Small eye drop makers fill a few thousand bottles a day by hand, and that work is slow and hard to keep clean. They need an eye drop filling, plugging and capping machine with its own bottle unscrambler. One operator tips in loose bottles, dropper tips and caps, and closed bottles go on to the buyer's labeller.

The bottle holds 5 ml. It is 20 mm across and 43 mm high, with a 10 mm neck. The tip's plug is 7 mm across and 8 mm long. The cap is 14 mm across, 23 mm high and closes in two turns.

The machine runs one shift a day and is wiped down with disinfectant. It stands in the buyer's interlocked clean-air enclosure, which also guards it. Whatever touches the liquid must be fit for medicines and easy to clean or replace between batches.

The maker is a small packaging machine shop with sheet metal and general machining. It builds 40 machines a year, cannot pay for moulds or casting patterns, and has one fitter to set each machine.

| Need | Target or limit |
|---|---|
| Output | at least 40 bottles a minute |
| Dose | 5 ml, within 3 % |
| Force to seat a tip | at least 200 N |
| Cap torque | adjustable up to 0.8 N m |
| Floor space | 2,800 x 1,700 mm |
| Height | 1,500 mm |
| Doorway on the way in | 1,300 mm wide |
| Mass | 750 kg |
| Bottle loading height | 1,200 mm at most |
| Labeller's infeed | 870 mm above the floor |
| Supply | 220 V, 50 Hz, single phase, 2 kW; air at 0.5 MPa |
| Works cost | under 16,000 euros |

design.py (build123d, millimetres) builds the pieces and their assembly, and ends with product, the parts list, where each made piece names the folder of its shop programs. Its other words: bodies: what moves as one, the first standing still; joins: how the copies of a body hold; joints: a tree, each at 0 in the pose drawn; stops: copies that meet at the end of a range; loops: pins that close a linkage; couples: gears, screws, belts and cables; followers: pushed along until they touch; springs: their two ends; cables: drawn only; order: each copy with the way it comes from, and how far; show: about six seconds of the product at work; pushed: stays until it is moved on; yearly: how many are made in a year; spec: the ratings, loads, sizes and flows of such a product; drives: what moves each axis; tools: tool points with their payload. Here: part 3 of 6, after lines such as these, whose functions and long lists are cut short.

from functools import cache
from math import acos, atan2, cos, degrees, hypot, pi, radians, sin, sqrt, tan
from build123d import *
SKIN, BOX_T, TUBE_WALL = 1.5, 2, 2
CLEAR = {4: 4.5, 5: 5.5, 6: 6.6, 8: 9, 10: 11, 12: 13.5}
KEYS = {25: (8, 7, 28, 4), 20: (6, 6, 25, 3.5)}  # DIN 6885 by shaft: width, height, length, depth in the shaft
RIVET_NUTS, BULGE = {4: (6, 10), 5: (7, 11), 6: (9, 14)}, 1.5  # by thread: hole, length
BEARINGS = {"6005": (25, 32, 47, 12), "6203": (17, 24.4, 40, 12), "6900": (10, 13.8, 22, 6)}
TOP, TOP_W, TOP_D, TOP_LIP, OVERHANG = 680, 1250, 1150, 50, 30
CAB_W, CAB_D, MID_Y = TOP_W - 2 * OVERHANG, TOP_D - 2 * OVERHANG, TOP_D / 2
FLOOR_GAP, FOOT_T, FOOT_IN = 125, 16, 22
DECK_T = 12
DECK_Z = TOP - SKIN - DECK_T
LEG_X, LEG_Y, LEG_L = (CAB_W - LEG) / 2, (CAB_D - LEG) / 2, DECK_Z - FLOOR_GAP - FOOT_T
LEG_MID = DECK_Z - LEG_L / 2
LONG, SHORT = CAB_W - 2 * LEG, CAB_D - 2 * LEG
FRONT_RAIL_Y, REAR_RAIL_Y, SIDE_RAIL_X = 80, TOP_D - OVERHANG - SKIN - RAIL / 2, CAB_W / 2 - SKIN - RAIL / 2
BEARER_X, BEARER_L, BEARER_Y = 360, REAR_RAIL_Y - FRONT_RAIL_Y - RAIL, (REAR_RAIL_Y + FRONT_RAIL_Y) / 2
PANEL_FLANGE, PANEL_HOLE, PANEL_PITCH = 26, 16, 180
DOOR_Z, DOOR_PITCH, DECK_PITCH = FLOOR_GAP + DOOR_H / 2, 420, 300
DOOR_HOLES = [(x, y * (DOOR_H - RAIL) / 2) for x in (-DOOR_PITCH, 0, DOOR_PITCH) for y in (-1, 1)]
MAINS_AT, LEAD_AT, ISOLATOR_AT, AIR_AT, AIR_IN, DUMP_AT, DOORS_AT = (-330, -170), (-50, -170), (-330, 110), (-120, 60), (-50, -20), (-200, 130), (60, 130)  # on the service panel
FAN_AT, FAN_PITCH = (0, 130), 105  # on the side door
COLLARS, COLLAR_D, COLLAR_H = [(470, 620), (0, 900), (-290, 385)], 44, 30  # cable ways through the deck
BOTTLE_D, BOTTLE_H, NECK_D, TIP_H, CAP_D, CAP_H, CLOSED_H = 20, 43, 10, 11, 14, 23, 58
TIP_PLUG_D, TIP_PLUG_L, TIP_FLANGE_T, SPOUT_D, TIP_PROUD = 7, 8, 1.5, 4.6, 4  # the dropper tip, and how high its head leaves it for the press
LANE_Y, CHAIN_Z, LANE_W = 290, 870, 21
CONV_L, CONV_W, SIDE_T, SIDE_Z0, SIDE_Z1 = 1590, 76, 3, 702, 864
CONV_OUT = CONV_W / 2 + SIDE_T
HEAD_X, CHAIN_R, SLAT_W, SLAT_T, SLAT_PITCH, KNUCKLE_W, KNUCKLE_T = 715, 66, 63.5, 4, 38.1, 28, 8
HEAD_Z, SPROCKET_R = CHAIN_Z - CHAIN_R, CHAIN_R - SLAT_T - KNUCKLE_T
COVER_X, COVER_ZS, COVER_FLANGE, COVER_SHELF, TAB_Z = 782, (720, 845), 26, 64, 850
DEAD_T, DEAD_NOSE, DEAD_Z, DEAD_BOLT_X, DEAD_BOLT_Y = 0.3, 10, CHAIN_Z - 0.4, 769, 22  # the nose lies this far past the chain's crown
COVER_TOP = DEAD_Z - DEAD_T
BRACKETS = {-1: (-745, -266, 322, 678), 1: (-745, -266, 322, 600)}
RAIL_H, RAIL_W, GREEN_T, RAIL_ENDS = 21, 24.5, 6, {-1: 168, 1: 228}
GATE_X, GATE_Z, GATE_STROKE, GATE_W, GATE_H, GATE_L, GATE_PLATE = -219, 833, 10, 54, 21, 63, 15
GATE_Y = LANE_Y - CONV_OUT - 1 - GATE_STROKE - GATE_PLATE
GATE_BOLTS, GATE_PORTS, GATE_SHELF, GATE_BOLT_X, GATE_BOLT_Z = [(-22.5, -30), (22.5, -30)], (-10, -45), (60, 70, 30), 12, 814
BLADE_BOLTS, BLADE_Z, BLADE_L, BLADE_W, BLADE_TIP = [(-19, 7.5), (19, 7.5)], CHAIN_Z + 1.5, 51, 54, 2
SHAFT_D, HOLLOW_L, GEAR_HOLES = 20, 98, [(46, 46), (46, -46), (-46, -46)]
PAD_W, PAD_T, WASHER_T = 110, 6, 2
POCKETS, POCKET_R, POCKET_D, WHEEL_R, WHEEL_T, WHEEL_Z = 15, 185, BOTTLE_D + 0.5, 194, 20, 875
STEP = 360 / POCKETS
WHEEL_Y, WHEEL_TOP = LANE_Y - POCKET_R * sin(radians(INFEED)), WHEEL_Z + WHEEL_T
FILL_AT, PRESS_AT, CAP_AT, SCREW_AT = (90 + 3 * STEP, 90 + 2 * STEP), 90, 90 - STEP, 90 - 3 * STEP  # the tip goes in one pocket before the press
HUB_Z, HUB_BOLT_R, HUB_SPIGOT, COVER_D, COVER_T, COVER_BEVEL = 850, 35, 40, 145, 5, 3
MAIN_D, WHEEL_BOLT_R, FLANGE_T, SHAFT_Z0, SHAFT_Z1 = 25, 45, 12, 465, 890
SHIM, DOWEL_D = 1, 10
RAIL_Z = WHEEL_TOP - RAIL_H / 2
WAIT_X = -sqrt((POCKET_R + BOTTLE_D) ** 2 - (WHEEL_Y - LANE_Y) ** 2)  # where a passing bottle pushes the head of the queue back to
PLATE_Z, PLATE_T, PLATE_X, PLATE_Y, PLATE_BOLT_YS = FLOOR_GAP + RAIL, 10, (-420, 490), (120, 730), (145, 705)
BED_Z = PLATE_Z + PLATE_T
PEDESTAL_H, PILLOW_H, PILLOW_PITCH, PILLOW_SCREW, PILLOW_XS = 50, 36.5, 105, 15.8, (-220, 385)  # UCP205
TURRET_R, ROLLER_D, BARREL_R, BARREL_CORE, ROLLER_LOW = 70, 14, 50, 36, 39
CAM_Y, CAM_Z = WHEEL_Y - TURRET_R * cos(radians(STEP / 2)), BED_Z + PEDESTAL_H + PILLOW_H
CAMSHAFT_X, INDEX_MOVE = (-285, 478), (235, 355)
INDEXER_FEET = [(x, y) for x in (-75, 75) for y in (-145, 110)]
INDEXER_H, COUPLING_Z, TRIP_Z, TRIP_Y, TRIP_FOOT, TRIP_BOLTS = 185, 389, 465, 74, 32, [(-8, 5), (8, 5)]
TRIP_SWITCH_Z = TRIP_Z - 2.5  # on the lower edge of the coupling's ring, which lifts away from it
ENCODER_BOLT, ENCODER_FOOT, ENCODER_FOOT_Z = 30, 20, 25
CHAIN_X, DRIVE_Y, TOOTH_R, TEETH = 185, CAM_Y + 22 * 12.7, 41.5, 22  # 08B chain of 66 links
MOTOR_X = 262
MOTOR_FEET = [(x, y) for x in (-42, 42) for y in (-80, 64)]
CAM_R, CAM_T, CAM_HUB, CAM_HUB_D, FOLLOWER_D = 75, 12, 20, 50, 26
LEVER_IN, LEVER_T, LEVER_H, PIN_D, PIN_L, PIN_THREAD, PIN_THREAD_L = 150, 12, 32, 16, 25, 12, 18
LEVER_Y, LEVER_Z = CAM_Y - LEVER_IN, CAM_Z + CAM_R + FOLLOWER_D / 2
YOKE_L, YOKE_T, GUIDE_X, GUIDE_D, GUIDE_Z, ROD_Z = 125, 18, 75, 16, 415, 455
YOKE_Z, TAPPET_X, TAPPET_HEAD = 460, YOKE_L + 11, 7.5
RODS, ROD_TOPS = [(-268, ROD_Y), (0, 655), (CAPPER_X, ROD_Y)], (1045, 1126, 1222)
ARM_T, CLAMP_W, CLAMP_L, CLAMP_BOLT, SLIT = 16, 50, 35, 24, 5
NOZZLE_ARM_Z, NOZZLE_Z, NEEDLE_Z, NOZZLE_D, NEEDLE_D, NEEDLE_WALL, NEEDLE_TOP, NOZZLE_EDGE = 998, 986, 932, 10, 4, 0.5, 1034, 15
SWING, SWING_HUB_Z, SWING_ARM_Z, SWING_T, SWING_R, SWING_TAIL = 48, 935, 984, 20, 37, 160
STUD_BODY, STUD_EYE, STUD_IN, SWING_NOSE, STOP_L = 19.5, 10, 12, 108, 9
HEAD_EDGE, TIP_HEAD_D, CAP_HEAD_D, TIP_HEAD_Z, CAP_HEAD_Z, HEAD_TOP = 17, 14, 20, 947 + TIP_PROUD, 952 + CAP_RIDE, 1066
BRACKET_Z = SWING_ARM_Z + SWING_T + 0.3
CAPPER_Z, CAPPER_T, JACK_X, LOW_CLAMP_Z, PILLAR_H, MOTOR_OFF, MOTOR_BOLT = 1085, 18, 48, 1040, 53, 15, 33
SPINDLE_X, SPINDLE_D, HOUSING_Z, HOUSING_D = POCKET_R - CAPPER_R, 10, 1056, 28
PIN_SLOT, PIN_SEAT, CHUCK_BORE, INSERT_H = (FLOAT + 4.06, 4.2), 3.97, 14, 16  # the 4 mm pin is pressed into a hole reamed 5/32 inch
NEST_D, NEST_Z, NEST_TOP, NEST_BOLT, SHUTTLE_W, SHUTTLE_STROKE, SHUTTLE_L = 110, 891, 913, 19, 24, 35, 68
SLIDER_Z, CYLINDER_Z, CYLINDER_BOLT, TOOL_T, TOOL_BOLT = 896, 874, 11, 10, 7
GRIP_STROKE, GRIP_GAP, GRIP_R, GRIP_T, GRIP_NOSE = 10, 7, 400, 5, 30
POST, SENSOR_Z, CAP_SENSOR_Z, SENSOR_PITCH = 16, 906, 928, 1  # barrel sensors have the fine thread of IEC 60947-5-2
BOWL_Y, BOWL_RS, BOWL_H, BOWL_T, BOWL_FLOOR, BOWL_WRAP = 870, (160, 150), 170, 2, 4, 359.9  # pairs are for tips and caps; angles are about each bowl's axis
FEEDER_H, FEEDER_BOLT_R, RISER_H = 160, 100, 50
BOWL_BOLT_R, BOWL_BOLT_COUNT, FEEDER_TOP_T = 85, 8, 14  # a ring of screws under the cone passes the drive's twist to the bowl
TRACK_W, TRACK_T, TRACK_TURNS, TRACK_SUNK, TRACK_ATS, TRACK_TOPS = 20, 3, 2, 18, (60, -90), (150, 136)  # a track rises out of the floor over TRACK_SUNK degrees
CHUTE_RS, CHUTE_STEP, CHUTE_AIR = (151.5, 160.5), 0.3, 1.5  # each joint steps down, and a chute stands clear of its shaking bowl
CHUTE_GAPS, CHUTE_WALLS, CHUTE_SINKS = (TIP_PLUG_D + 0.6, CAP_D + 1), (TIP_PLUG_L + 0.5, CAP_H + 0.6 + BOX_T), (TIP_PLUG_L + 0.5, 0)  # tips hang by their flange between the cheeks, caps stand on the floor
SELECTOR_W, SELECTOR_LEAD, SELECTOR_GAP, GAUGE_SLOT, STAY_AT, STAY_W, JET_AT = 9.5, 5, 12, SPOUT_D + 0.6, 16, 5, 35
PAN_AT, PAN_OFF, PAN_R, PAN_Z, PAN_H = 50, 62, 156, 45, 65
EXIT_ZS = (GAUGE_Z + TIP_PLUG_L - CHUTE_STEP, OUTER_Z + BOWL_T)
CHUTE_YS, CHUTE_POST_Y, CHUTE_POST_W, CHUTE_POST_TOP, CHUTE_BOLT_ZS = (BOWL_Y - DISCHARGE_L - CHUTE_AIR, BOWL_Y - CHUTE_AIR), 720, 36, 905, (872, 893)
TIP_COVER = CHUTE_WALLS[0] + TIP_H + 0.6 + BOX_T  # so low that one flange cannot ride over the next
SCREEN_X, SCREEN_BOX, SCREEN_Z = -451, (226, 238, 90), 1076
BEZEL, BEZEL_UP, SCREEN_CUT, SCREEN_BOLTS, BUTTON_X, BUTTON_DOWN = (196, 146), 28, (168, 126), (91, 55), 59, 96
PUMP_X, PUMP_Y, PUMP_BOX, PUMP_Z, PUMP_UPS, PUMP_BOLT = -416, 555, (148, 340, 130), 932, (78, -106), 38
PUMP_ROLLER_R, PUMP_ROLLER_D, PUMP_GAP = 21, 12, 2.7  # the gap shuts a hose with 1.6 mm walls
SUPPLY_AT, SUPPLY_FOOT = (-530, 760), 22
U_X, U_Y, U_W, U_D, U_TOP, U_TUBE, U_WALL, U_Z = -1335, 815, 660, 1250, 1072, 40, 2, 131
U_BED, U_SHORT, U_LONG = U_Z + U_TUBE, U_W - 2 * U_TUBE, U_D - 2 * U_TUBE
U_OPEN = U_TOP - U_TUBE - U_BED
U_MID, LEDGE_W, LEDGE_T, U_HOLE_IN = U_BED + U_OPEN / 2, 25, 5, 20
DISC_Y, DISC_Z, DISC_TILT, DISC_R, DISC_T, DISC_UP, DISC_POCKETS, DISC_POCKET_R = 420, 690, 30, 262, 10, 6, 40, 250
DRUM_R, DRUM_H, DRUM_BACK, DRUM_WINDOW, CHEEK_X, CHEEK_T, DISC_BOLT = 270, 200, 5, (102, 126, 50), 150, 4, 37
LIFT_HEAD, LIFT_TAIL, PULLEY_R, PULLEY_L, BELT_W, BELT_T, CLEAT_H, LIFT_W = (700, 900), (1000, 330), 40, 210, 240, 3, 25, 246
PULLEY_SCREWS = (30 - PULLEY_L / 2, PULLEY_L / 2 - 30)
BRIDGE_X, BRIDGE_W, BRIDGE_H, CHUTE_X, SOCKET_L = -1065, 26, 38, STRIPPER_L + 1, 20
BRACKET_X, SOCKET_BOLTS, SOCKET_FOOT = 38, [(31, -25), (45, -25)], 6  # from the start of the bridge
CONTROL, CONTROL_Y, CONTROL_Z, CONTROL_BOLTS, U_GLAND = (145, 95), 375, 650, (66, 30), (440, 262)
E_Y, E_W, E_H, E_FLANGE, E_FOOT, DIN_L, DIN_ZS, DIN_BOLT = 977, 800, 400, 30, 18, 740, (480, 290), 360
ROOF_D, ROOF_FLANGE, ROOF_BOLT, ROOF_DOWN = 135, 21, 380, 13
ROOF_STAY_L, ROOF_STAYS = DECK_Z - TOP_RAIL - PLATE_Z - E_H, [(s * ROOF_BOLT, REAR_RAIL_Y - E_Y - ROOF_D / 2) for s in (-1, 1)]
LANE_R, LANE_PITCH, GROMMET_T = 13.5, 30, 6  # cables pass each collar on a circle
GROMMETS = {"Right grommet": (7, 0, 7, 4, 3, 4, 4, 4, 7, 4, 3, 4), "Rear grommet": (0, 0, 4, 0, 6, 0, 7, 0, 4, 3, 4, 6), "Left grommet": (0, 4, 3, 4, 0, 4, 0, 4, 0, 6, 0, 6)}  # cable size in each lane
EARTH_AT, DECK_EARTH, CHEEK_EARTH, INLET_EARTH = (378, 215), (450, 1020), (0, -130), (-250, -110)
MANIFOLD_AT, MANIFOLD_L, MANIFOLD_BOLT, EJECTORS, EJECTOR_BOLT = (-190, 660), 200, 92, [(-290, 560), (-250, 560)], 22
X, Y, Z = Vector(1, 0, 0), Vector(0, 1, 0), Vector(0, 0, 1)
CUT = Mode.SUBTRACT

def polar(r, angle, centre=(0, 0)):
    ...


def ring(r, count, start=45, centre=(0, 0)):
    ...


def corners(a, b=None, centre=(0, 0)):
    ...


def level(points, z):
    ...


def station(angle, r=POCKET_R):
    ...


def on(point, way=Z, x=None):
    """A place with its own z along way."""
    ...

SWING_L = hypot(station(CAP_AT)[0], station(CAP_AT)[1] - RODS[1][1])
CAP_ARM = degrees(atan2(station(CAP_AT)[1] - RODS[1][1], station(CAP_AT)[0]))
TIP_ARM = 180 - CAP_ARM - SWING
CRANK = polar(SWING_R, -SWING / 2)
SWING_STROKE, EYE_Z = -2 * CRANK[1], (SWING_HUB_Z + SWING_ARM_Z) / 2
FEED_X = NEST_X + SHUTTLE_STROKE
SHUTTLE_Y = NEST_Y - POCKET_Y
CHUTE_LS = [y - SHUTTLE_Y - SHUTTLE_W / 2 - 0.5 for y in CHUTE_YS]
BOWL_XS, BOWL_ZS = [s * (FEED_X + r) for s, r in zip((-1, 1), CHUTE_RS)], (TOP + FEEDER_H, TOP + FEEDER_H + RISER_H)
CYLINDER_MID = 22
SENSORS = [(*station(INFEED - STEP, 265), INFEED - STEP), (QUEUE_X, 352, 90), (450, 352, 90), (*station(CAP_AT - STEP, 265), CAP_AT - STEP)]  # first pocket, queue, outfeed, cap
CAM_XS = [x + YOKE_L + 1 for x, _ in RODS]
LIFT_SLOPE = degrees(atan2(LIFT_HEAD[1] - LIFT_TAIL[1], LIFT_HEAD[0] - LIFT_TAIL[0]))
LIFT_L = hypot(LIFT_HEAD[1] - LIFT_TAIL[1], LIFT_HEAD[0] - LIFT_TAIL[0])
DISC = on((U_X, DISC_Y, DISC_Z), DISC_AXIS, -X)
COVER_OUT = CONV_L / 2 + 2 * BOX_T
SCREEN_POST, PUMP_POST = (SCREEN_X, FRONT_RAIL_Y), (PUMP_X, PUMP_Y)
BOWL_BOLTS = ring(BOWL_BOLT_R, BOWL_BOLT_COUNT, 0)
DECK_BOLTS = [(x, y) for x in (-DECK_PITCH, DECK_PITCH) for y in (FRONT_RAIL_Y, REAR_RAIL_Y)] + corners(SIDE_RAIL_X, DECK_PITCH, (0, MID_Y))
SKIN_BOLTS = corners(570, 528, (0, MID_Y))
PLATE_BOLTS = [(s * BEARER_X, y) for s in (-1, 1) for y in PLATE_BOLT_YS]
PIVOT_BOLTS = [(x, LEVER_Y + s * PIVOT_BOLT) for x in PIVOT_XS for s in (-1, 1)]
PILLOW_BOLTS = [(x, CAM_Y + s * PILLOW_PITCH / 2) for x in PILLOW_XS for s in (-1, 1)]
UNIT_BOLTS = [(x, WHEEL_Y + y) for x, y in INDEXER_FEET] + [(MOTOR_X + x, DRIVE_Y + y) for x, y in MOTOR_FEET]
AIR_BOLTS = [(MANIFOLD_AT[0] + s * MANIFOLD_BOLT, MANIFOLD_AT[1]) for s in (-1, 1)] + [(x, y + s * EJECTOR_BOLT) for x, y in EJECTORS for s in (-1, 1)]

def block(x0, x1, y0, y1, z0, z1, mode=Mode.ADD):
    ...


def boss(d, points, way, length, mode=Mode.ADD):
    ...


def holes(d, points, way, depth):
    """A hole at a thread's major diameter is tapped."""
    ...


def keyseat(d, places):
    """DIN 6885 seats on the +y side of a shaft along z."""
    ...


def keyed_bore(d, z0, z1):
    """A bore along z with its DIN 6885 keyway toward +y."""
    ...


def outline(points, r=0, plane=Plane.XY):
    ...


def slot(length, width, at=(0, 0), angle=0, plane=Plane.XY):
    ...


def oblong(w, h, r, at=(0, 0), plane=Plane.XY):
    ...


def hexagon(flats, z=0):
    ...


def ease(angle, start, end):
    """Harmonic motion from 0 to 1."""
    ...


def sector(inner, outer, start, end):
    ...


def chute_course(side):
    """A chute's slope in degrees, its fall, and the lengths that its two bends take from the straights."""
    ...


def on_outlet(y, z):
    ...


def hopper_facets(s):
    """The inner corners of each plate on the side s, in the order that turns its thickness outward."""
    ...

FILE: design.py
def facet_plane(name, s=1):
    a, b, *_, c = hopper_facets(s)[name]
    plane = Plane(a, x_dir=b - a, z_dir=(b - a).cross(c - a))
    return plane if s > 0 else plane.offset(-SKIN)


def hopper_plate(name):
    with BuildPart() as part:
        extrude(outline([tuple(facet_plane(name).to_local_coords(p))[:2] for p in hopper_facets(1)[name]], 2), SKIN, dir=Z)
    return part.part


def make_hopper_back():
    return hopper_plate("back")


def make_hopper_side():
    return hopper_plate("side")


def make_hopper_cheek():
    return hopper_plate("cheek")


def make_hopper_baffle():
    return hopper_plate("baffle")


def channel(inner, depth, wall):
    """A U about the middle of its floor's running face."""
    a, b = inner / 2, inner / 2 + wall
    return [(-b, -wall), (b, -wall), (b, depth), (a, depth), (a, 0), (-a, 0), (-a, depth), (-b, depth)]


def make_bridge():
    with BuildPart() as part:
        extrude(outline(channel(BRIDGE_W - 2 * BOX_T, BRIDGE_H - BOX_T, BOX_T), plane=Plane.YZ), -COVER_OUT - BRIDGE_X, dir=X)
    return part.part


def make_bridge_bracket():
    reach = LANE_Y - U_Y + U_LONG / 2
    with BuildPart() as part:
        block(-14, 14, 0, reach + 20, -6, 0)
        holes(5, [(x - BRACKET_X, reach + y, 0) for x, y in SOCKET_BOLTS], -Z, 6)
    return part.part


def make_bridge_tab():
    with BuildPart() as part:
        extrude(oblong(20, 28, 1, (0, CHAIN_Z - BOX_T - 14 - TAB_Z)), SIDE_T)
        holes(CLEAR[5], [(0, 0, 0)], Z, SIDE_T)
    return part.part


def make_righting_chute():
    """Twists each bottle from the disc's tilt to upright."""
    start = (DISC * Pos(-CHUTE_X - 0.5, DISC_POCKET_R, -CHUTE_STEP)).position - Vector(BRIDGE_X, LANE_Y, CHAIN_Z)
    inner, depth = BRIDGE_W - 2 * BOX_T, BRIDGE_H - BOX_T
    with BuildPart() as part:
        sections = []
        for k in range(7):
            left = 1 - ease(k, 0, 6)
            plane = Plane((start.X * (1 - k / 6), start.Y * left, start.Z * left), x_dir=(0, *polar(1, (DISC_TILT - 90) * left)), z_dir=X)
            sections.append(outline(channel(inner + 4 * left, depth, 3), plane=plane))
        loft(sections)
        extrude(outline(channel(inner + 0.4, depth, 4.8), plane=Plane.YZ.offset(-3)), SOCKET_L + 3, dir=X)
        block(0, SOCKET_L, -BRIDGE_W / 2 - 0.4, BRIDGE_W / 2, -10, depth, CUT)
        block(-3, BRACKET_X + 14, -BRIDGE_W / 2 - 5.4, -BRIDGE_W / 2 - 0.4, -BOX_T, depth)
        block(BRACKET_X - 14, BRACKET_X + 14, -33, -BRIDGE_W / 2 - 0.4, -BOX_T, SOCKET_FOOT - BOX_T)
        holes(CLEAR[5], level(SOCKET_BOLTS, -BOX_T), Z, SOCKET_FOOT)
    return part.part


# Standard parts
@cache
def standard(name):
    """A screw, nut, stud or pin by its catalogue name."""
    kind, size = name.split()
    d, length = ([float(n) for n in size.lstrip("M").split("x")] + [0])[:2]
    with BuildPart() as part:
        if kind in ("ISO4032", "ISO4035"):
            flats, high = {4: (7, 3.2), 5: (8, 4.7), 6: (10, 5.2), 8: (13, 4), 10: (16, 5), 12: (18, 6), 16: (24, 8)}[d]
            extrude(hexagon(flats), high)
            holes(d, [(0, 0, 0)], Z, high)
        elif kind == "ISO2338":
            boss(d, [(0, 0, 0)], Z, length)
        else:
            boss(d, [(0, 0, 0)], -Z, length)
        if kind == "ISO4762":
            boss({4: 7, 5: 8.5, 6: 10, 8: 13, 10: 16}[d], [(0, 0, 0)], Z, d)
            extrude(hexagon(0.8 * d, d), -0.55 * d, mode=CUT)
        elif kind == "ISO4017":
            extrude(hexagon(1.5 * d), TAPPET_HEAD)
        elif kind == "ISO7380":
            r, high = {4: 3.8, 5: 4.75, 6: 5.25, 8: 7}[d], 0.55 * d
            revolve(outline([(0, 0), (r, 0), (r, 0.15 * high), (0.85 * r, 0.5 * high), (0.42 * d, high), (0, high)], plane=Plane.XZ), Axis.Z)
            extrude(hexagon(0.6 * d, high), -0.6 * high, mode=CUT)
        elif kind == "ISO10642":
            revolve(outline([(0, 0), (1.12 * d, 0), (d / 2, -0.62 * d), (0, -0.62 * d)], plane=Plane.XZ), Axis.Z)
            extrude(hexagon(0.65 * d), -0.4 * d, mode=CUT)
        elif kind == "ISO4026":
            extrude(hexagon(d / 2), -0.4 * d, mode=CUT)
    return part.part


def stack(steps, z=0, bore=0):
    """A bought round part: steps of (diameter, length) from z up."""
    with BuildPart() as part:
        for d, length in steps:
            boss(d, [(0, 0, z)], Z, length)
            if bore:
                holes(bore, [(0, 0, z)], Z, length)
            z += length
    return part.part


def make_inner_ring(number):
    bore, between, _, width = BEARINGS[number]
    return stack([(between, width)], bore=bore)


def make_outer_ring(number):
    _, between, outside, width = BEARINGS[number]
    return stack([(outside, width)], bore=between + 0.06)


def make_key(d):
    """As it lies in a shaft along z."""
    width, height, length, depth = KEYS[d]
    with BuildPart() as part:
        extrude(slot(length, width, plane=Plane.ZX.offset(d / 2 - depth)), height)
    return part.part


def make_foot_pad():
    with BuildPart() as part:
        revolve(outline([(0, 0), (45, 0), (45, 9), (40, 14), (18, 23), (0, 23)], plane=Plane.XZ), Axis.Z)
    return part.part


def make_foot_stem():
    with BuildPart() as part:
        boss(16, [(0, 0, 23)], Z, 140)
        extrude(hexagon(19, 23), 16)
    return part.part


def make_gland():
    with BuildPart() as part:
        extrude(hexagon(19), 3.5)
        add(stack([(16, 8), (15.2, 5.5), (21.2, 15), (17, 4.5)], -8))
        holes(10, [(0, 0, -8)], Z, 33)
    return part.part


def make_shoulder_screw():
    """ISO 7379, from the face that its shoulder seats on."""
    with BuildPart() as part:
        add(stack([(PIN_THREAD, PIN_THREAD_L), (PIN_D - 0.04, PIN_L + 0.25), (24, 11)], -PIN_THREAD_L))
        extrude(hexagon(8, PIN_L + 11.25), -6, mode=CUT)
    return part.part


def make_track_roller():
    with BuildPart() as part:
        add(stack([(10, 23), (16, 0.9), (FOLLOWER_D, CAM_T)], -23))
        extrude(hexagon(5, CAM_T + 0.9), -5, mode=CUT)
    return part.part


def make_rivet_nut(d, wall):
    """As set: flush with the wall's face, and bulged behind it."""
    hole, length = RIVET_NUTS[d]
    with BuildPart() as part:
        add(stack([(hole, length - wall - BULGE), (hole + 2.5, BULGE), (hole, wall)], -length, d))
        holes(d + 0.5, [(0, 0, 0)], -Z, wall + BULGE)
    return part.part


def make_tube_plug():
    with BuildPart() as part:
        extrude(oblong(U_TUBE, U_TUBE, U_WALL + 1), 4)
        extrude(oblong(U_TUBE - 2 * U_WALL, U_TUBE - 2 * U_WALL, 1), -14)
    return part.part


# Bought units of the main drive
def make_indexer_housing():
    """About the wheel's axis, on the drive plate."""
    cam = (0, CAM_Y - WHEEL_Y, CAM_Z - BED_Z)
    with BuildPart() as part:
        extrude(oblong(200, 230, 12, (0, -17.5)), INDEXER_H)
        extrude(oblong(190, 280, 8, (0, -17.5)), 15)
        boss(96, [(0, 0, INDEXER_H)], Z, 25)
        block(-30, 30, -152, -132, 110, 140)
        block(-92, 92, -124, 90, 15, 170, CUT)
        holes(40.06, [(0, 0, 170)], Z, 40)
        holes(45.06, [Vector(cam) - X * 100], X, 200)
        holes(CLEAR[8], level(INDEXER_FEET, 0), Z, 15)
        holes(5, [(x, TRIP_Y + y, INDEXER_H) for x, y in TRIP_BOLTS], -Z, 12)
    return part.part


def make_safety_coupling():
    """From the indexer's side: hub, flexing disc packs and ball detent, the ring that lifts when it trips, hub."""
    return stack([(56, 30), (72, TRIP_Z - COUPLING_Z - 32), (84, 4), (56, 32)], bore=MAIN_D)


def make_encoder():
    with BuildPart() as part:
        add(stack([(80, 36)], bore=36.06))
        holes(4, [(s * ENCODER_BOLT, 0, 0) for s in (-1, 1)], Z, 10)
    return part.part


def rib_face(angle, roller):
    """Where the barrel cam's rib clears the roller that starts at this many degrees from the front."""
    reach = []
    for r in range(ROLLER_LOW + 1, BARREL_R + 1, 2):
        for lead in range(-36, 37, 2):
            x, y = polar(TURRET_R, roller - 90 - STEP * ease(angle - lead, *INDEX_MOVE))
            off = r * sin(radians(lead)) - y + CAM_Y - WHEEL_Y
            if r * cos(radians(lead)) > ROLLER_LOW and abs(off) < ROLLER_D / 2:
                half = sqrt(ROLLER_D ** 2 / 4 - off * off)
                reach += [x - half, x + half]
    play = 0.04 + 0.3 * (INDEX_MOVE[0] < angle < INDEX_MOVE[1])
    return min(reach) - play, max(reach) + play


def make_indexer_cam():
    """Along z, with the rollers at +y: two of them straddle the rib in dwell, and it moves them on one pitch in a third of a turn."""
    sections = []
    for k in range(59):
        angle = INDEX_MOVE[0] - 352 + 8 * k
        turn, first = (angle, -STEP / 2) if angle >= 0 else (angle + 360, STEP / 2)
        low, high = rib_face(turn, first)[1], rib_face(turn, first + STEP)[0]
        plane = Plane((0, 0, 0), x_dir=polar(1, 90 - angle), z_dir=polar(1, -angle))
        sections.append(outline([(BARREL_CORE - 2, low), (BARREL_R, low), (BARREL_R, high), (BARREL_CORE - 2, high)], plane=plane))
    with BuildPart() as part:
        loft(sections, ruled=True)
        add(stack([(45, 11), (55, 46), (2 * BARREL_CORE, 90), (55, 46), (45, 11)], -102))
        keyed_bore(MAIN_D, -102, 102)
    return part.part


def make_indexer_turret():
    """From the camshaft's level."""
    with BuildPart() as part:
        add(stack([(170, 15), (60, 17), (40, 41), (MAIN_D, 35)], BARREL_R + 1))
        boss(ROLLER_D, level(ring(TURRET_R, POCKETS, 90), ROLLER_LOW), Z, BARREL_R + 1 - ROLLER_LOW)
    return part.part


def make_pillow_block():
    with BuildPart() as part:
        block(-19, 19, -70, 70, 0, 15)
        boss(70, [(-12, 0, PILLOW_H)], X, 24)
        holes(38.06, [(-19, 0, PILLOW_H)], X, 38)
        holes(CLEAR[10], [(0, s * PILLOW_PITCH / 2, 0) for s in (-1, 1)], Z, 15)
    return part.part


def make_pillow_ring():
    with BuildPart() as part:
        add(stack([(38, 34)], -14, MAIN_D))
        holes(6, [(0, 0, PILLOW_SCREW)], Y, 19)
    return part.part


def sprocket(r, teeth, width, gap):
    with BuildSketch() as section:
        Circle(r - 0.05)
        with PolarLocations(r - gap / 4, teeth):
            Circle(gap / 2, mode=CUT)
    extrude(section.sketch, width / 2, both=True)


def make_chain_sprocket(hub, ahead, behind):
    with BuildPart() as part:
        sprocket(TOOTH_R, TEETH, 7, 8.5)
        boss(hub, [(0, 0, 3.5)], Z, ahead)
        boss(hub, [(0, 0, -3.5)], -Z, behind)
        keyed_bore(MAIN_D, -3.5 - behind, 3.5 + ahead)
        holes(6, [(0, 0, 14)], Y, hub / 2)
    return part.part


def band(length, r, t, width):
    """A closed run about two wheels on the x axis, the first at the origin."""
    with BuildSketch() as section:
        with Locations((length / 2, 0)):
            SlotCenterToCenter(length, 2 * (r + t))
            SlotCenterToCenter(length, 2 * r, mode=CUT)
    extrude(section.sketch, width / 2, both=True)


def make_roller_chain():
    with BuildPart() as part:
        band(DRIVE_Y - CAM_Y, TOOTH_R, 6, 14)
    return part.part


def make_main_gearmotor():
    """About its output shaft, on the drive plate. Its slotted foot tensions the chain; the brake lies under the fan cowl."""
    shaft = CAM_Z - BED_Z
    with BuildPart() as part:
        extrude(oblong(104, 184, 5, (0, -8)), 15)
        extrude(oblong(64, 140, 10), shaft + 100)
        boss(110, [(-50, 0, shaft)], X, 100)
        for d, y, length in ((90, 70, 20), (160, 90, 12), (140, 102, 160), (152, 262, 83)):
            boss(d, [(0, y, shaft + 63)], Y, length)
        block(-45, 45, 120, 210, shaft + 125, shaft + 170)
        holes(35.06, [(-50, 0, shaft)], X, 90)
        for at in MOTOR_FEET:
            extrude(slot(21, CLEAR[8], at, 90), 15, mode=CUT)
    return part.part


def make_main_output():
    """Along z from the sprocket's middle."""
    with BuildPart() as part:
        add(stack([(MAIN_D, 33.5), (35, MOTOR_X - CHAIN_X + 14)], -8))
        keyseat(MAIN_D, [10])
    return part.part


def make_worm_gearmotor():
    """From its flange; the motor lies toward -x."""
    with BuildPart() as part:
        extrude(oblong(110, 110, 8), 8)
        extrude(oblong(72, 112, 8, (0, 20), Plane.XY.offset(8)), 76)
        boss(78, [(-36, 40, 48)], -X, 160)
        block(-140, -80, 10, 70, 70, 110)
        holes(35.06, [(0, 0, 0)], Z, 84)
        holes(CLEAR[6], level(GEAR_HOLES, 0), Z, 8)
    return part.part


def make_hollow_output():
    with BuildPart() as part:
        boss(35, [(0, 0, 1)], Z, HOLLOW_L - 1)
        keyed_bore(SHAFT_D, 1, HOLLOW_L)
        holes(6, [(0, 0, HOLLOW_L - 7)], -Y, 18)
    return part.part


def make_head_sprocket():
    with BuildPart() as part:
        sprocket(SPROCKET_R, 19, KNUCKLE_W, 8)
        boss(50, [(0, 0, -20)], Z, 40)
        keyed_bore(SHAFT_D, -20, 20)
    return part.part


def make_head_pulley():
    """Its grooves take the teeth on the inside of the belt, which needs no tension."""
    with BuildPart() as part:
        sprocket(PULLEY_R, 10, PULLEY_L, 8)
        keyed_bore(SHAFT_D, -PULLEY_L / 2, PULLEY_L / 2)
        holes(8, [(0, PULLEY_R, z) for z in PULLEY_SCREWS], -Y, PULLEY_R)
    return part.part


def make_slat_chain():
    with BuildPart() as part:
        band(2 * HEAD_X, SPROCKET_R, KNUCKLE_T, KNUCKLE_W)
        band(2 * HEAD_X, CHAIN_R - SLAT_T, SLAT_T, SLAT_W)
        with Locations(*[(10 + k * SLAT_PITCH, CHAIN_R, 0) for k in range(38)]):
            Box(1.6, 4, SLAT_W, mode=CUT)
    return part.part


def make_cleated_belt():
    with BuildPart() as part:
        band(LIFT_L, PULLEY_R, BELT_T, BELT_W)
        with Locations(*[(50 + 110 * k, s * (PULLEY_R + BELT_T + CLEAT_H / 2), 0) for k in range(6) for s in (-1, 1)]):
            Box(4, CLEAT_H, BELT_W)
    return part.part


def make_disc_gearmotor():
    with BuildPart() as part:
        extrude(oblong(90, 90, 6), -70)
        boss(88, [(0, 0, -70)], -Z, 125)
        holes(15.06, [(0, 0, 0)], -Z, 40)
        holes(6, level(corners(DISC_BOLT), 0), -Z, 16)
    return part.part


def make_disc_motor_shaft():
    with BuildPart() as part:
        boss(15, [(0, 0, -39.9)], Z, 77)
        block(-8, 8, 6.5, 8, 12, 38, CUT)
    return part.part


def make_hand_screw():
    with BuildPart() as part:
        add(stack([(10, 30), (22, 30)], -30))
        boss(8, [(-45, 0, 20)], X, 90)
    return part.part


def make_capper_motor():
    """80 frame gearmotor with a side terminal box, from the middle of its face."""
    with BuildPart() as part:
        extrude(oblong(80, 80, 7), 32)
        extrude(oblong(80, 80, 7, plane=Plane.XY.offset(33)), 7)
        boss(78, [(0, 0, 32)], Z, 88)
        chamfer(part.edges().sort_by(Axis.Z)[-1], 3)
        extrude(oblong(46, 52, 4, (60, 0), Plane.XY.offset(48)), 62)
        boss(16, [(62, 0, 110)], Z, 20)
        holes(SPINDLE_D + 0.06, [(-MOTOR_OFF, 0, 0)], Z, 30)
        holes(CLEAR[5], level(corners(MOTOR_BOLT), 0), Z, 40)
    return part.part


def make_guided_cylinder(stroke, spread=0):
    """From its face, on its stand; the rods run toward -x."""
    with BuildPart() as part:
        extrude(oblong(stroke + 38, 44 + 2 * spread, 3, (stroke / 2 + 19, 0), Plane.XY.offset(-spread)), 24 + 2 * spread)
        holes(8.06, [(0, 0, 12)], X, stroke + 30)
        holes(5.06, [(0, s * (17.5 + spread), 12) for s in (-1, 1)], X, stroke + 30)
        holes(CLEAR[5], [(CYLINDER_MID, s * (CYLINDER_BOLT + spread), -spread) for s in (-1, 1)], Z, 24 + 2 * spread)
        boss(10, [(stroke + 38, s * 9, 12) for s in (-1, 1)], X, 12)
    return part.part


def make_guided_rod(stroke, spread=0):
    with BuildPart() as part:
        block(-TOOL_T, 0, -21 - spread, 21 + spread, 2, SLIDER_Z - CYLINDER_Z)
        boss(8, [(0, 0, 12)], X, stroke + 28)
        boss(5, [(0, s * (17.5 + spread), 12) for s in (-1, 1)], X, stroke + 28)
        holes(4, [(-TOOL_T / 2, s * TOOL_BOLT, SLIDER_Z - CYLINDER_Z) for s in (-1, 1)], -Z, 12)
    return part.part


def make_swing_cylinder():
    """From its rear eye; the rod runs toward -y."""
    with BuildPart() as part:
        extrude(slot(24, 16, (0, -4), 90), STUD_EYE / 2 - 0.1, both=True)
        boss(19, [(0, -12, 0)], -Y, SWING_NOSE - 12)
        ends = [(0, y, 0) for y in (-20, 8 - SWING_NOSE)]
        boss(9, ends, X, 22)
        boss(5, ends, Z, 11)  # the needles of the end cushions
        holes(8, [(0, 0, -STUD_EYE)], Z, 2 * STUD_EYE)
        holes(6.06, [(0, -SWING_NOSE, 0)], Y, 88)
    return part.part


def make_swing_rod():
    with BuildPart() as part:
        boss(14, [(0, 0, 0.1 - STUD_EYE / 2)], Z, STUD_EYE - 0.2)
        boss(8.5, [(0, 0, 0)], Y, 18)
        boss(6, [(0, 18, 0)], Y, 94)
        boss(16, [(0, SWING_TAIL - CRANK[1] - SWING_NOSE - SWING_STROKE, 0)], -Y, STOP_L)  # the stop collar, which sets the swing
        holes(8, [(0, 0, -STUD_EYE)], Z, 2 * STUD_EYE)
    return part.part


def make_elbow():
    with BuildPart() as part:
        extrude(hexagon(10), 4)
        add(stack([(6, 6), (9, 16), (4, 8)], -6))
        boss(11, [(0, 0, 10)], X, 18)
        holes(6, [(18, 0, 10)], -X, 12)
        holes(3, [(0, 0, -6)], Z, 17)
        holes(3, [(0, 0, 10)], X, 7)
    return part.part


def make_chuck_insert():
    with BuildPart() as part:
        revolve(outline([(7, 0), (9.95, 0), (9.95, INSERT_H), (4.6, INSERT_H)], plane=Plane.XZ), Axis.Z)
    return part.part


def plain_block(w, h, t, r=1.5):
    with BuildPart() as part:
        extrude(oblong(w, h, r), t)
    return part.part


def make_feeder_base():
    with BuildPart() as part:
        boss(36, level(ring(FEEDER_BOLT_R, 3, -90), 0), Z, 14)
        boss(270, [(0, 0, 14)], Z, FEEDER_H - 30)
        boss(18, [(130, 0, 105)], X, 28)
        holes(60.06, [(0, 0, FEEDER_H - 16)], -Z, 40)
        holes(8, level(ring(FEEDER_BOLT_R, 3, -90), 0), Z, 20)
    return part.part


def make_feeder_top():
    with BuildPart() as part:
        add(stack([(60, 41.9), (280, FEEDER_TOP_T)], -55.9))
        holes(10, [(0, 0, 0)], -Z, 25)
        holes(6, level(BOWL_BOLTS, 0), -Z, FEEDER_TOP_T)
    return part.part


def make_pump():
    """From its flange: the head toward +z, the stepper behind."""
    with BuildPart() as part:
        extrude(oblong(92, 92, 8), 5)
        boss(82, [(0, 0, 5)], Z, 38)
        extrude(oblong(57, 57, 5), -76)
        boss(9, [(-57, -22, 28)], X, 114)
        boss(7, [(30, 22, 28)], X, 32)  # the lever that opens the head for a new hose
        holes(2 * (PUMP_ROLLER_R + PUMP_GAP) + PUMP_ROLLER_D, [(0, 0, 43)], -Z, 30)
        holes(8.06, [(0, 0, 13)], -Z, 60)
        holes(CLEAR[4], level(corners(PUMP_BOLT), 0), Z, 5)
    return part.part


def make_pump_rotor():
    with BuildPart() as part:
        add(stack([(8, 60), (54, 3), (14, 22), (30, 3)], -46.9))
        boss(PUMP_ROLLER_D, level(ring(PUMP_ROLLER_R, 6), 16), Z, 22)
    return part.part


def make_supply_connector():
    """A hose fork on a tapped foot, with a 25 mm tri-clamp ferrule (DIN 32676) for the product tank's line."""
    way = SUPPLY_FOOT + 12.5
    with BuildPart() as part:
        boss(24, [(0, 0, 0)], Z, SUPPLY_FOOT)
        extrude(oblong(40, 40, 6, plane=Plane.XY.offset(SUPPLY_FOOT)), 25)
        boss(6, [(s * 10, 0, way) for s in (-1, 1)], -Y, 45)
        boss(13, [(0, 0, way)], Y, 40)
        boss(24.8, [(0, 40, way)], Y, 4)
        holes(9.5, [(0, 44, way)], -Y, 40)
        holes(8, [(0, 0, 0)], Z, 20)
    return part.part


def make_air_jet():
    """Clipped on the tip bowl's rim; about the bowl's axis, from the rim."""
    r = BOWL_RS[0]
    with BuildPart() as part:
        block(r - 6, r + 8, -7, 7, -7, 12)
        extrude(sector(r - BOWL_T, r, -5, 5), 7, dir=-Z, mode=CUT)
        boss(9, [(r + 8, 0, 6)], X, 12)
        boss(3, [(r - 4, 0, 6)], Vector(-1, 0, -1.5), 13)
    return part.part


def make_mains_plug():
    with BuildPart() as part:
        boss(18, [(0, 0, 0)], Y, 25)
        block(-22, 22, 25, 60, -20, 20)
        boss(4.8, [(s * 9.5, 60, 0) for s in (-1, 1)], Y, 19)
    return part.part


def panel_unit(bezel, body, depth, bolts, window):
    """A panel instrument from its panel's face: the bezel toward +z."""
    with BuildPart() as part:
        extrude(oblong(*bezel, 4), 7)
        extrude(oblong(*body, 3), -depth)
        extrude(oblong(*window[:2], 1, window[2], Plane.XY.offset(7)), -1, mode=CUT)
        holes(4, level(corners(*bolts), 0), Z, 6)
    return part.part

DISPLAY, READOUT = (150, 84, (0, 2)), (50, 20, (-25, 22))


def make_touch_panel():
    return panel_unit(BEZEL, (SCREEN_CUT[0] - 1, SCREEN_CUT[1] - 1), 34, SCREEN_BOLTS, DISPLAY)


def make_unscrambler_control():
    with BuildPart() as part:
        add(panel_unit(CONTROL, (CONTROL[0] - 27, CONTROL[1] - 15), 48, CONTROL_BOLTS, READOUT))
        boss(13, [(x, -18, 7) for x in (-45, -20, 5)], Z, 2)
        boss(22, [(42, s * 20, 7) for s in (-1, 1)], Z, 10)
    return part.part


def make_button(head):
    return stack([(22, 45), *head], -45)


def make_button_nut():
    return stack([(28, 7)], bore=22)


def make_isolator():
    with BuildPart() as part:
        add(make_button([(48, 8)]))
        extrude(slot(46, 12, plane=Plane.XY.offset(8)), 20)
    return part.part


def make_air_unit():
    with BuildPart() as part:
        block(-22, 22, -20, 20, 0, 44)
        boss(34, [(0, -20, 24)], -Y, 80)
        boss(30, [(0, 20, 24)], Y, 45)
        boss(40, [(0, 0, 44)], Z, 20)
        boss(14, [(-40, 0, 22)], X, 80)
        holes(4, [(s * 14, 0, 0) for s in (-1, 1)], Z, 10)
    return part.part


def make_fan():
    with BuildPart() as part:
        extrude(oblong(120, 120, 6), 25)
        holes(112, [(0, 0, 0)], Z, 25)
        boss(44, [(0, 0, 0)], Z, 25)
        with PolarLocations(0, 2):
            block(0, 57, -3, 3, 22, 25)
        holes(4, level(corners(FAN_PITCH / 2), 0), Z, 25)
    return part.part


def make_gate_cylinder():
    """Twin rod cylinder, from the foot of its face; the rods run toward +y."""
    middle = GATE_H / 2
    with BuildPart() as part:
        block(-GATE_W / 2, GATE_W / 2, -GATE_L, 0, 0, GATE_H)
        holes(8.06, [(s * 12, 0, middle) for s in (-1, 1)], -Y, 52)
        holes(16, [(s * 12, -GATE_L, middle) for s in (-1, 1)], Y, 2)
        holes(CLEAR[4], level(GATE_BOLTS, 0), Z, GATE_H)
        boss(10, [(GATE_W / 2, y, middle) for y in GATE_PORTS], X, 18)
        boss(9, [(GATE_W / 2 + 10, y, middle) for y in GATE_PORTS], -Z, 22)
    return part.part


def make_gate_rod():
    with BuildPart() as part:
        block(0.5 - GATE_W / 2, GATE_W / 2 - 0.5, 0, GATE_PLATE, 0.5, GATE_H - 0.5)
        boss(8, [(s * 12, 0, GATE_H / 2) for s in (-1, 1)], -Y, 50)
        holes(4, level(BLADE_BOLTS, GATE_H - 0.5), -Z, 12)
    return part.part


def make_manifold():
    with BuildPart() as part:
        block(-MANIFOLD_L / 2, MANIFOLD_L / 2, -30, 30, 0, 20)
        with Locations(*[(20 * k - 10, 0, 34) for k in range(-3, 5)]):
            Box(18, 90, 28)
        holes(CLEAR[5], [(s * MANIFOLD_BOLT, 0, 0) for s in (-1, 1)], Z, 20)
    return part.part


def make_ejector():
    with BuildPart() as part:
        block(-10, 10, -30, 30, 0, 20)
        boss(12, [(0, 0, 20)], Z, 18)
        holes(CLEAR[5], [(0, s * EJECTOR_BOLT, 0) for s in (-1, 1)], Z, 20)
    return part.part


def make_din_rail():
    """EN 60715, 35 x 7.5."""
    with BuildPart() as part:
        half = [(13.5, 0), (13.5, 6.5), (17.5, 6.5), (17.5, 7.5), (12.5, 7.5), (12.5, 1)]
        extrude(outline(half + [(-y, z) for y, z in half[::-1]], plane=Plane.YZ), DIN_L / 2, both=True)
        holes(CLEAR[5], [(s * DIN_BOLT, 0, 0) for s in (-1, 1)], Z, 1)
    return part.part


def make_grommet(name):
    """A rubber disc, punched for each cable, that keeps spills and fingers out of the cabinet."""
    with BuildPart() as part:
        boss(COLLAR_D - 2 * TUBE_WALL + 0.2, [(0, 0, 0)], Z, GROMMET_T)
        for lane, d in enumerate(GROMMETS[name]):
            if d:
                holes(d, level([polar(LANE_R, LANE_PITCH * lane)], 0), Z, GROMMET_T)
    return part.part


def make_ring_lug():
    with BuildPart() as part:
        extrude(slot(20, 11, (4.5, 0)), 1)
        boss(5, [(10, 0, 2.5)], X, 12)
        holes(6.4, [(0, 0, 0)], Z, 1)
    return part.part


def make_module(w, h, depth):
    """A unit that clips on the rail, with terminal ledges above and below."""
    with BuildPart() as part:
        block(-w / 2, w / 2, -h / 2, h / 2, 3, 0.7 * depth)
        block(-w / 2, w / 2, 14 - h / 2, h / 2 - 14, 0.7 * depth, depth)
        block(-w / 2, w / 2, -17.5, 17.5, 6.5, 7.5, CUT)
        block(-w / 2, w / 2, -17, 17, 3, 6.5, CUT)
    return part.part


def make_bottle(closure=None):
    r, neck = BOTTLE_D / 2, NECK_D / 2
    rim = [(0, 0), (r, 0), (r, 31), (neck + 1, 35)]
    if closure == "cap":
        rim += [(CAP_D / 2, 35), (5.5, CLOSED_H), (0, CLOSED_H)]
    elif closure == "tip":
        rim += [(neck, 36), (neck, BOTTLE_H + TIP_FLANGE_T), (SPOUT_D / 2, BOTTLE_H + TIP_FLANGE_T), (1.5, BOTTLE_H + TIP_H - 0.1), (0, BOTTLE_H + TIP_H - 0.1)]
    else:
        rim += [(neck, 36), (neck, BOTTLE_H), (TIP_PLUG_D / 2, BOTTLE_H), (TIP_PLUG_D / 2, 34), (r - 1, 30), (r - 1, 1), (0, 1)]
    with BuildPart() as part:
        revolve(outline(rim, plane=Plane.XZ), Axis.Z)
    return part.part


# Where things stand
def along_x(x, y, z):
    return on((x, y, z), X, Y)


def along_y(x, y, z):
    return on((x, y, z), Y, -X)


def fix(name, points, way, *frames):
    """Standard parts that go in along way, at these points of each frame."""
    return name, [frame * on(p, -way) for frame in frames or [Location()] for p in points]


def clamp_screw(t, *frames):
    return fix("ISO4762 M6x45", [(-CLAMP_BOLT, -CLAMP_W / 2, t / 2)], Y, *frames)


SIDES = (-1, 1)
FEET = corners(LEG_X - FOOT_IN, LEG_Y - FOOT_IN, (0, MID_Y))
U_POSTS = corners((U_W - U_TUBE) / 2, (U_D - U_TUBE) / 2, (U_X, U_Y))
LONG_RAILS = [Pos(0, FRONT_RAIL_Y) * Rot(0, 0, 180), Pos(0, REAR_RAIL_Y)]
SIDE_RAILS = [Pos(s * SIDE_RAIL_X, MID_Y) * Rot(0, 0, -90 * s) for s in SIDES]
REAR_DOOR = on((0, TOP_D - OVERHANG - SKIN, DOOR_Z), Y, -X)
SERVICE, SIDE_DOOR = (on((s * (CAB_W / 2 - SKIN), MID_Y, DOOR_Z), X * s, Y * s) for s in SIDES)
EARTHS = [on((EARTH_AT[0], E_Y, EARTH_AT[1]), Y, Z), on((U_X + CHEEK_X + CHEEK_T / 2, DISC_Y + CHEEK_EARTH[0], DISC_Z + CHEEK_EARTH[1]), X, -Z), on((*DECK_EARTH, DECK_Z), -Z, -Y),
          SERVICE * on((*INLET_EARTH, 0), -Z, X)]
EARTH_LUGS = [p * Pos(0, 0, 1) for p in EARTHS] + [EARTHS[3] * Pos(0, 0, 2) * Rot(0, 0, 180)]
ROOF = on((0, E_Y + ROOF_D / 2, PLATE_Z + E_H), -Z, -X)
DIN_RAILS = [on((0, E_Y, z), Y, X) for z in DIN_ZS]
CAMS = [along_x(x, CAM_Y, CAM_Z) for x in CAM_XS]
SPROCKETS, PILLOWS = [along_x(CHAIN_X, y, CAM_Z) for y in (DRIVE_Y, CAM_Y)], [along_x(x, CAM_Y, CAM_Z) for x in PILLOW_XS]
PIVOTS = [along_x(x + YOKE_L - (LEVER_T + PIN_L) / 2, LEVER_Y, LEVER_Z) for x, _ in RODS]
LEVERS = [p * Pos(0, 0, (PIN_L - LEVER_T) / 2 + 0.1) for p in PIVOTS]
ROLLERS = [p * Pos(LEVER_IN, 0, LEVER_T) for p in LEVERS] + [p * Pos(y - LEVER_Y, 0, LEVER_T) for p, (_, y) in zip(LEVERS, RODS)]
YOKES = [Pos(x, y, YOKE_Z) for x, y in RODS]
TAPPETS = [(x + TAPPET_X, y) for x, y in RODS]
WHEEL, NOZZLE_ARM, TRANSFER, CAPPER = Pos(0, WHEEL_Y), Pos(*RODS[0], NOZZLE_ARM_Z), Pos(*RODS[1]), Pos(*RODS[2]) * Rot(0, 0, SCREW_AT)
WHEEL_BEARINGS = [WHEEL * Pos(0, 0, z) for z in (TOP, HUB_Z - SHIM - BEARINGS["6005"][3])]
TRIP = WHEEL * Pos(0, TRIP_Y, BED_Z + INDEXER_H)
TRIP_SWITCH = on((0, WHEEL_Y + TRIP_Y - TRIP_FOOT / 2 + SIDE_T, TRIP_SWITCH_Z), Y)
ENCODER = on((PILLOW_XS[0] - 20, CAM_Y, CAM_Z), -X, -Y)
SWING_COLLAR, PRESS_BRACKET = TRANSFER * Pos(0, 0, SWING_HUB_Z - ARM_T) * Rot(0, 0, 90), TRANSFER * Pos(0, 0, BRACKET_Z) * Rot(0, 0, -90)
STUDS = [TRANSFER * Pos(CRANK[0], SWING_TAIL, SWING_HUB_Z - STUD_IN), TRANSFER * on((*CRANK, SWING_ARM_Z + STUD_IN), -Z)]
TIP_HEAD, CAP_HEAD = (TRANSFER * Rot(0, 0, arm) * Pos(SWING_L, 0) for arm in (TIP_ARM, CAP_ARM))
ELBOWS = [TIP_HEAD * Pos(0, 0, HEAD_TOP) * Rot(0, 0, 15 - TIP_ARM), CAP_HEAD * Pos(0, 0, HEAD_TOP) * Rot(0, 0, 50 - CAP_ARM)]
CYLINDERS = [Pos(s * (FEED_X + SHUTTLE_L), SHUTTLE_Y, CYLINDER_Z) * Rot(0, 0, 90 - 90 * s) for s in SIDES] + [Pos(*station(SCREW_AT, GRIP_R), CYLINDER_Z) * Rot(0, 0, SCREW_AT)]
TOOLS = [CYLINDERS[0] * Pos(-SHUTTLE_STROKE, 0), *CYLINDERS[1:]]
SLIDERS = [tool * Pos(0, 0, SLIDER_Z - CYLINDER_Z) for tool in TOOLS]
SPINDLE, MOTOR_Z = CAPPER * Pos(SPINDLE_X, 0), CAPPER_Z + CAPPER_T + PILLAR_H
SPINDLE_BEARINGS = [SPINDLE * Pos(0, 0, z) for z in (HOUSING_Z, CAPPER_Z + CAPPER_T - BEARINGS["6900"][3])]
JACK_CLAMPS = [CAPPER * Pos(0, 0, z) for z in (LOW_CLAMP_Z, CAPPER_Z + CAPPER_T)]
PILLARS = corners(MOTOR_BOLT, centre=(SPINDLE_X + MOTOR_OFF, 0))
SENSOR_POSTS = [Pos(x, y, TOP) * Rot(0, 0, a) for x, y, a in SENSORS]
BEAMS = [p * Pos(0, 0, z - TOP) for p, z in zip(SENSOR_POSTS, (SENSOR_Z, SENSOR_Z, SENSOR_Z, CAP_SENSOR_Z))]
BOWLS = [Pos(x, BOWL_Y, z) for x, z in zip(BOWL_XS, BOWL_ZS)]
TRACKS = [bowl * Pos(0, 0, BOWL_FLOOR - TRACK_T / 2 - 0.1) * Rot(0, 0, at) for bowl, at in zip(BOWLS, TRACK_ATS)]
DISCHARGE, JET, PAN = BOWLS[0] * Pos(CHUTE_RS[0], 0), BOWLS[0] * Pos(0, 0, BOWL_H) * Rot(0, 0, JET_AT), BOWLS[1] * Pos(0, 0, PAN_Z) * Rot(0, 0, PAN_AT)
CHUTES = [Pos(s * FEED_X, y, z + up - sink - CHUTE_STEP) * Rot(0, 0, -90) for s, y, z, up, sink in zip(SIDES, CHUTE_YS, BOWL_ZS, EXIT_ZS, CHUTE_SINKS)]
HOOPS = [CHUTES[0] * on((x, 0, TIP_COVER - fall), X, -Y) for x, fall in ((3, 0), (CHUTE_LS[0] - 8, chute_course(0)[1]))]
CHEEKS = [{s: chute * Pos(0, s * (gap + BOX_T) / 2 + BOX_T / 2) * Rot(90, 0, 0) for s in SIDES} for chute, gap in zip(CHUTES, CHUTE_GAPS)]
GATE = Pos(GATE_X, GATE_Y, GATE_Z)
CONVEYOR = {s: on((0, LANE_Y + s * CONV_OUT, 0), Y * s, X * -s) for s in SIDES}  # on each side's outer face, y up
HEAD_SHAFT, CONVEYOR_MOTOR = along_y(HEAD_X, LANE_Y - CONV_OUT, HEAD_Z), on((HEAD_X, LANE_Y + CONV_OUT + PAD_T, HEAD_Z), Y, X)
RAILS = {side: [Pos(s * (CONV_L / 2 + RAIL_ENDS[side]) / 2, LANE_Y + side * CONV_OUT, RAIL_Z) * Rot(0, 0, 90 + 90 * side) for s in SIDES] for side in SIDES}
RAIL_BRACKETS = [CONVEYOR[s] * Pos(-s * x, RAIL_Z) for s in SIDES for x in BRACKETS[s]]
SCREEN, PUMPS = (on((x, y - box[2] / 2, z + box[1] / 2), Y, X) for (x, y), box, z in ((SCREEN_POST, SCREEN_BOX, SCREEN_Z), (PUMP_POST, PUMP_BOX, PUMP_Z)))
OUTWARD = Rot(180, 0, 0)
TOUCH, BUTTONS, PUMP_HEADS = SCREEN * OUTWARD * Pos(0, BEZEL_UP), [SCREEN * OUTWARD * Pos(s * BUTTON_X, -BUTTON_DOWN) for s in SIDES], [PUMPS * OUTWARD * Pos(0, up) for up in PUMP_UPS]
U_ENDS = [on((U_X, U_Y + s * (U_D / 2 - SKIN), U_MID), Y * s, X * -s) for s in SIDES]
U_SIDES = [on((U_X + s * (U_W / 2 - SKIN), U_Y, U_MID), X * s, Y * s) for s in SIDES]
*U_PANELS, OUTLET = [U_SIDES[0] * Pos(-U_LONG / 4, 0), U_SIDES[0] * Pos(U_LONG / 4, 0), U_SIDES[1] * Pos(U_LONG / 4, 0), U_SIDES[1] * Pos(-U_LONG / 4, 0)]
LEDGES = [Pos(0, s * (U_OPEN - LEDGE_W) / 2, -LEDGE_T) for s in SIDES]
U_CONTROL = OUTLET * Pos(*on_outlet(CONTROL_Y, CONTROL_Z), SKIN)
DOOR_SOCKET = SERVICE * Pos(*DOORS_AT, SKIN)
GLANDS = [SERVICE * Pos(*at, SKIN) for at in (MAINS_AT, LEAD_AT, AIR_IN)] + [OUTLET * Pos(*on_outlet(*U_GLAND), SKIN), SERVICE * Pos(*DUMP_AT, SKIN)]
UP_SLOPE = Vector(0, *polar(1, LIFT_SLOPE))
ELEVATOR_SHAFT, ELEVATOR_MOTOR = along_x(U_X - LIFT_W / 2 - SIDE_T, *LIFT_HEAD), on((U_X + LIFT_W / 2 + SIDE_T + PAD_T, *LIFT_HEAD), X, UP_SLOPE)
HOLLOWS = [HEAD_SHAFT * Pos(0, 0, 2 * CONV_OUT + PAD_T), ELEVATOR_SHAFT * Pos(0, 0, LIFT_W + 2 * SIDE_T + PAD_T)]
TAKE_UPS = [CONVEYOR[s] * Pos(s * HEAD_X, HEAD_Z) for s in SIDES] + [on((U_X + s * (LIFT_W / 2 + SIDE_T), *LIFT_TAIL), X * s) for s in SIDES]
HEAD_PULLEY, BELT = along_x(U_X, *LIFT_HEAD), on((U_X, *LIFT_TAIL), X, UP_SLOPE)
DEAD_PLATES = [Pos(s * (HEAD_X + DEAD_NOSE), LANE_Y, COVER_TOP) * Rot(0, 0, 90 - 90 * s) for s in SIDES]
DEAD_BOLTS = [(s * DEAD_BOLT_X, LANE_Y + t * DEAD_BOLT_Y) for s in SIDES for t in SIDES]
SUPPLY = Pos(*SUPPLY_AT, TOP + RISER_H)
MAINS_PLUG = Pos(-680, 1200, 20)
PLUG, PLUG_WAY = Vector(-918, 690, 16), Vector(polar(1, -10))
QUEUE = [WAIT_X - 0.05 - BOTTLE_D * k for k in range(15)] + [-560, -620, -667, -690, -711]
ON_PLATES = [-745, -766, -787] + [-815 - 20.5 * k for k in range(9)]
OUTFEED = [261, 390, 525, 640, 700, 745, 766, 787]


def in_lane(xs):
    return [Pos(x, LANE_Y, DEAD_Z if HEAD_X < abs(x) < COVER_OUT else CHAIN_Z) for x in xs]


# Screws on moving parts, feeders, cylinders and gearmotors go in with medium thread lock.
FASTENERS = {
    "Foot nut": fix("ISO4035 M16", level(FEET, FLOOR_GAP) + level(U_POSTS, U_Z - FOOT_T), Z),
    "Front panel screw": ("ISO7380 M5x12", [on((s * (LONG / 2 - SKIN), OVERHANG + PANEL_HOLE, LEG_MID + k * PANEL_PITCH), X * -s) for s in SIDES for k in (-1, 0, 1)]),
    "Door screw": fix("ISO7380 M5x12", level(DOOR_HOLES, SKIN), -Z, SERVICE, SIDE_DOOR, REAR_DOOR),
    "Fan screw": fix("ISO7380 M4x10", level(corners(FAN_PITCH / 2, centre=FAN_AT), SKIN), -Z, SIDE_DOOR),
    "Regulator screw": fix("ISO7380 M4x10", [(AIR_AT[0] + s * 14, AIR_AT[1], 0) for s in SIDES], Z, SERVICE),
    "Gland nut": fix("ISO4035 M16x1.5", [(0, 0, -SKIN)], Z, *GLANDS, DOOR_SOCKET),
    "Deck screw": fix("ISO10642 M6x25", level(DECK_BOLTS, DECK_Z + DECK_T), -Z),
    "Worktop screw": fix("ISO7380 M5x12", level(SKIN_BOLTS, TOP), -Z),
    "Drive plate screw": fix("ISO4762 M6x25", level(PLATE_BOLTS, BED_Z), -Z),
    "Electrical plate screw": fix("ISO7380 M6x16", [(s * BEARER_X, E_Y - E_FOOT, PLATE_Z + BOX_T) for s in SIDES], -Z),
    "DIN rail screw": fix("ISO7380 M5x12", [(s * DIN_BOLT, 0, 1) for s in SIDES], -Z, *DIN_RAILS),
    "Drip roof screw": fix("ISO7380 M5x12", [(s * ROOF_BOLT, SKIN - ROOF_D / 2, ROOF_DOWN) for s in SIDES], -Y, ROOF),
    "Roof stay screw": fix("ISO4762 M5x35", level(ROOF_STAYS, SKIN), -Z, ROOF),
    "Valve screw": fix("ISO4762 M5x30", level(AIR_BOLTS, BED_Z + 20), -Z),
    "Drive unit screw": fix("ISO4762 M8x25", level(UNIT_BOLTS, BED_Z + 15), -Z),
    "Pillow block screw": fix("ISO4762 M10x75", level(PILLOW_BOLTS, BED_Z + PEDESTAL_H + 15), -Z),
    "Pivot stand screw": fix("ISO4762 M8x25", level(PIVOT_BOLTS, PLATE_Z), Z),
    "Encoder screw": fix("ISO7380 M4x8", [(s * ENCODER_BOLT, 0, 0) for s in SIDES], Z, ENCODER),
    "Encoder plate screw": fix("ISO7380 M5x12", [(s * ENCODER_FOOT, BED_Z + ENCODER_FOOT_Z - CAM_Z, SKIN) for s in SIDES], -Z, ENCODER),
    "Trip bracket screw": fix("ISO7380 M5x12", level(TRIP_BOLTS, SIDE_T), -Z, TRIP),
    "Trip switch nut": ("ISO4035 M8x1", [TRIP_SWITCH, TRIP_SWITCH * on((0, 0, -SIDE_T), -Z)]),
    "Cam set screw": fix("ISO4026 M6x10", [(0, 25.5, CAM_T + CAM_HUB / 2)], -Y, *CAMS),
    "Roller nut": fix("ISO4035 M10x1", [(0, 0, -LEVER_T), (0, 0, -LEVER_T - 5)], Z, *ROLLERS),
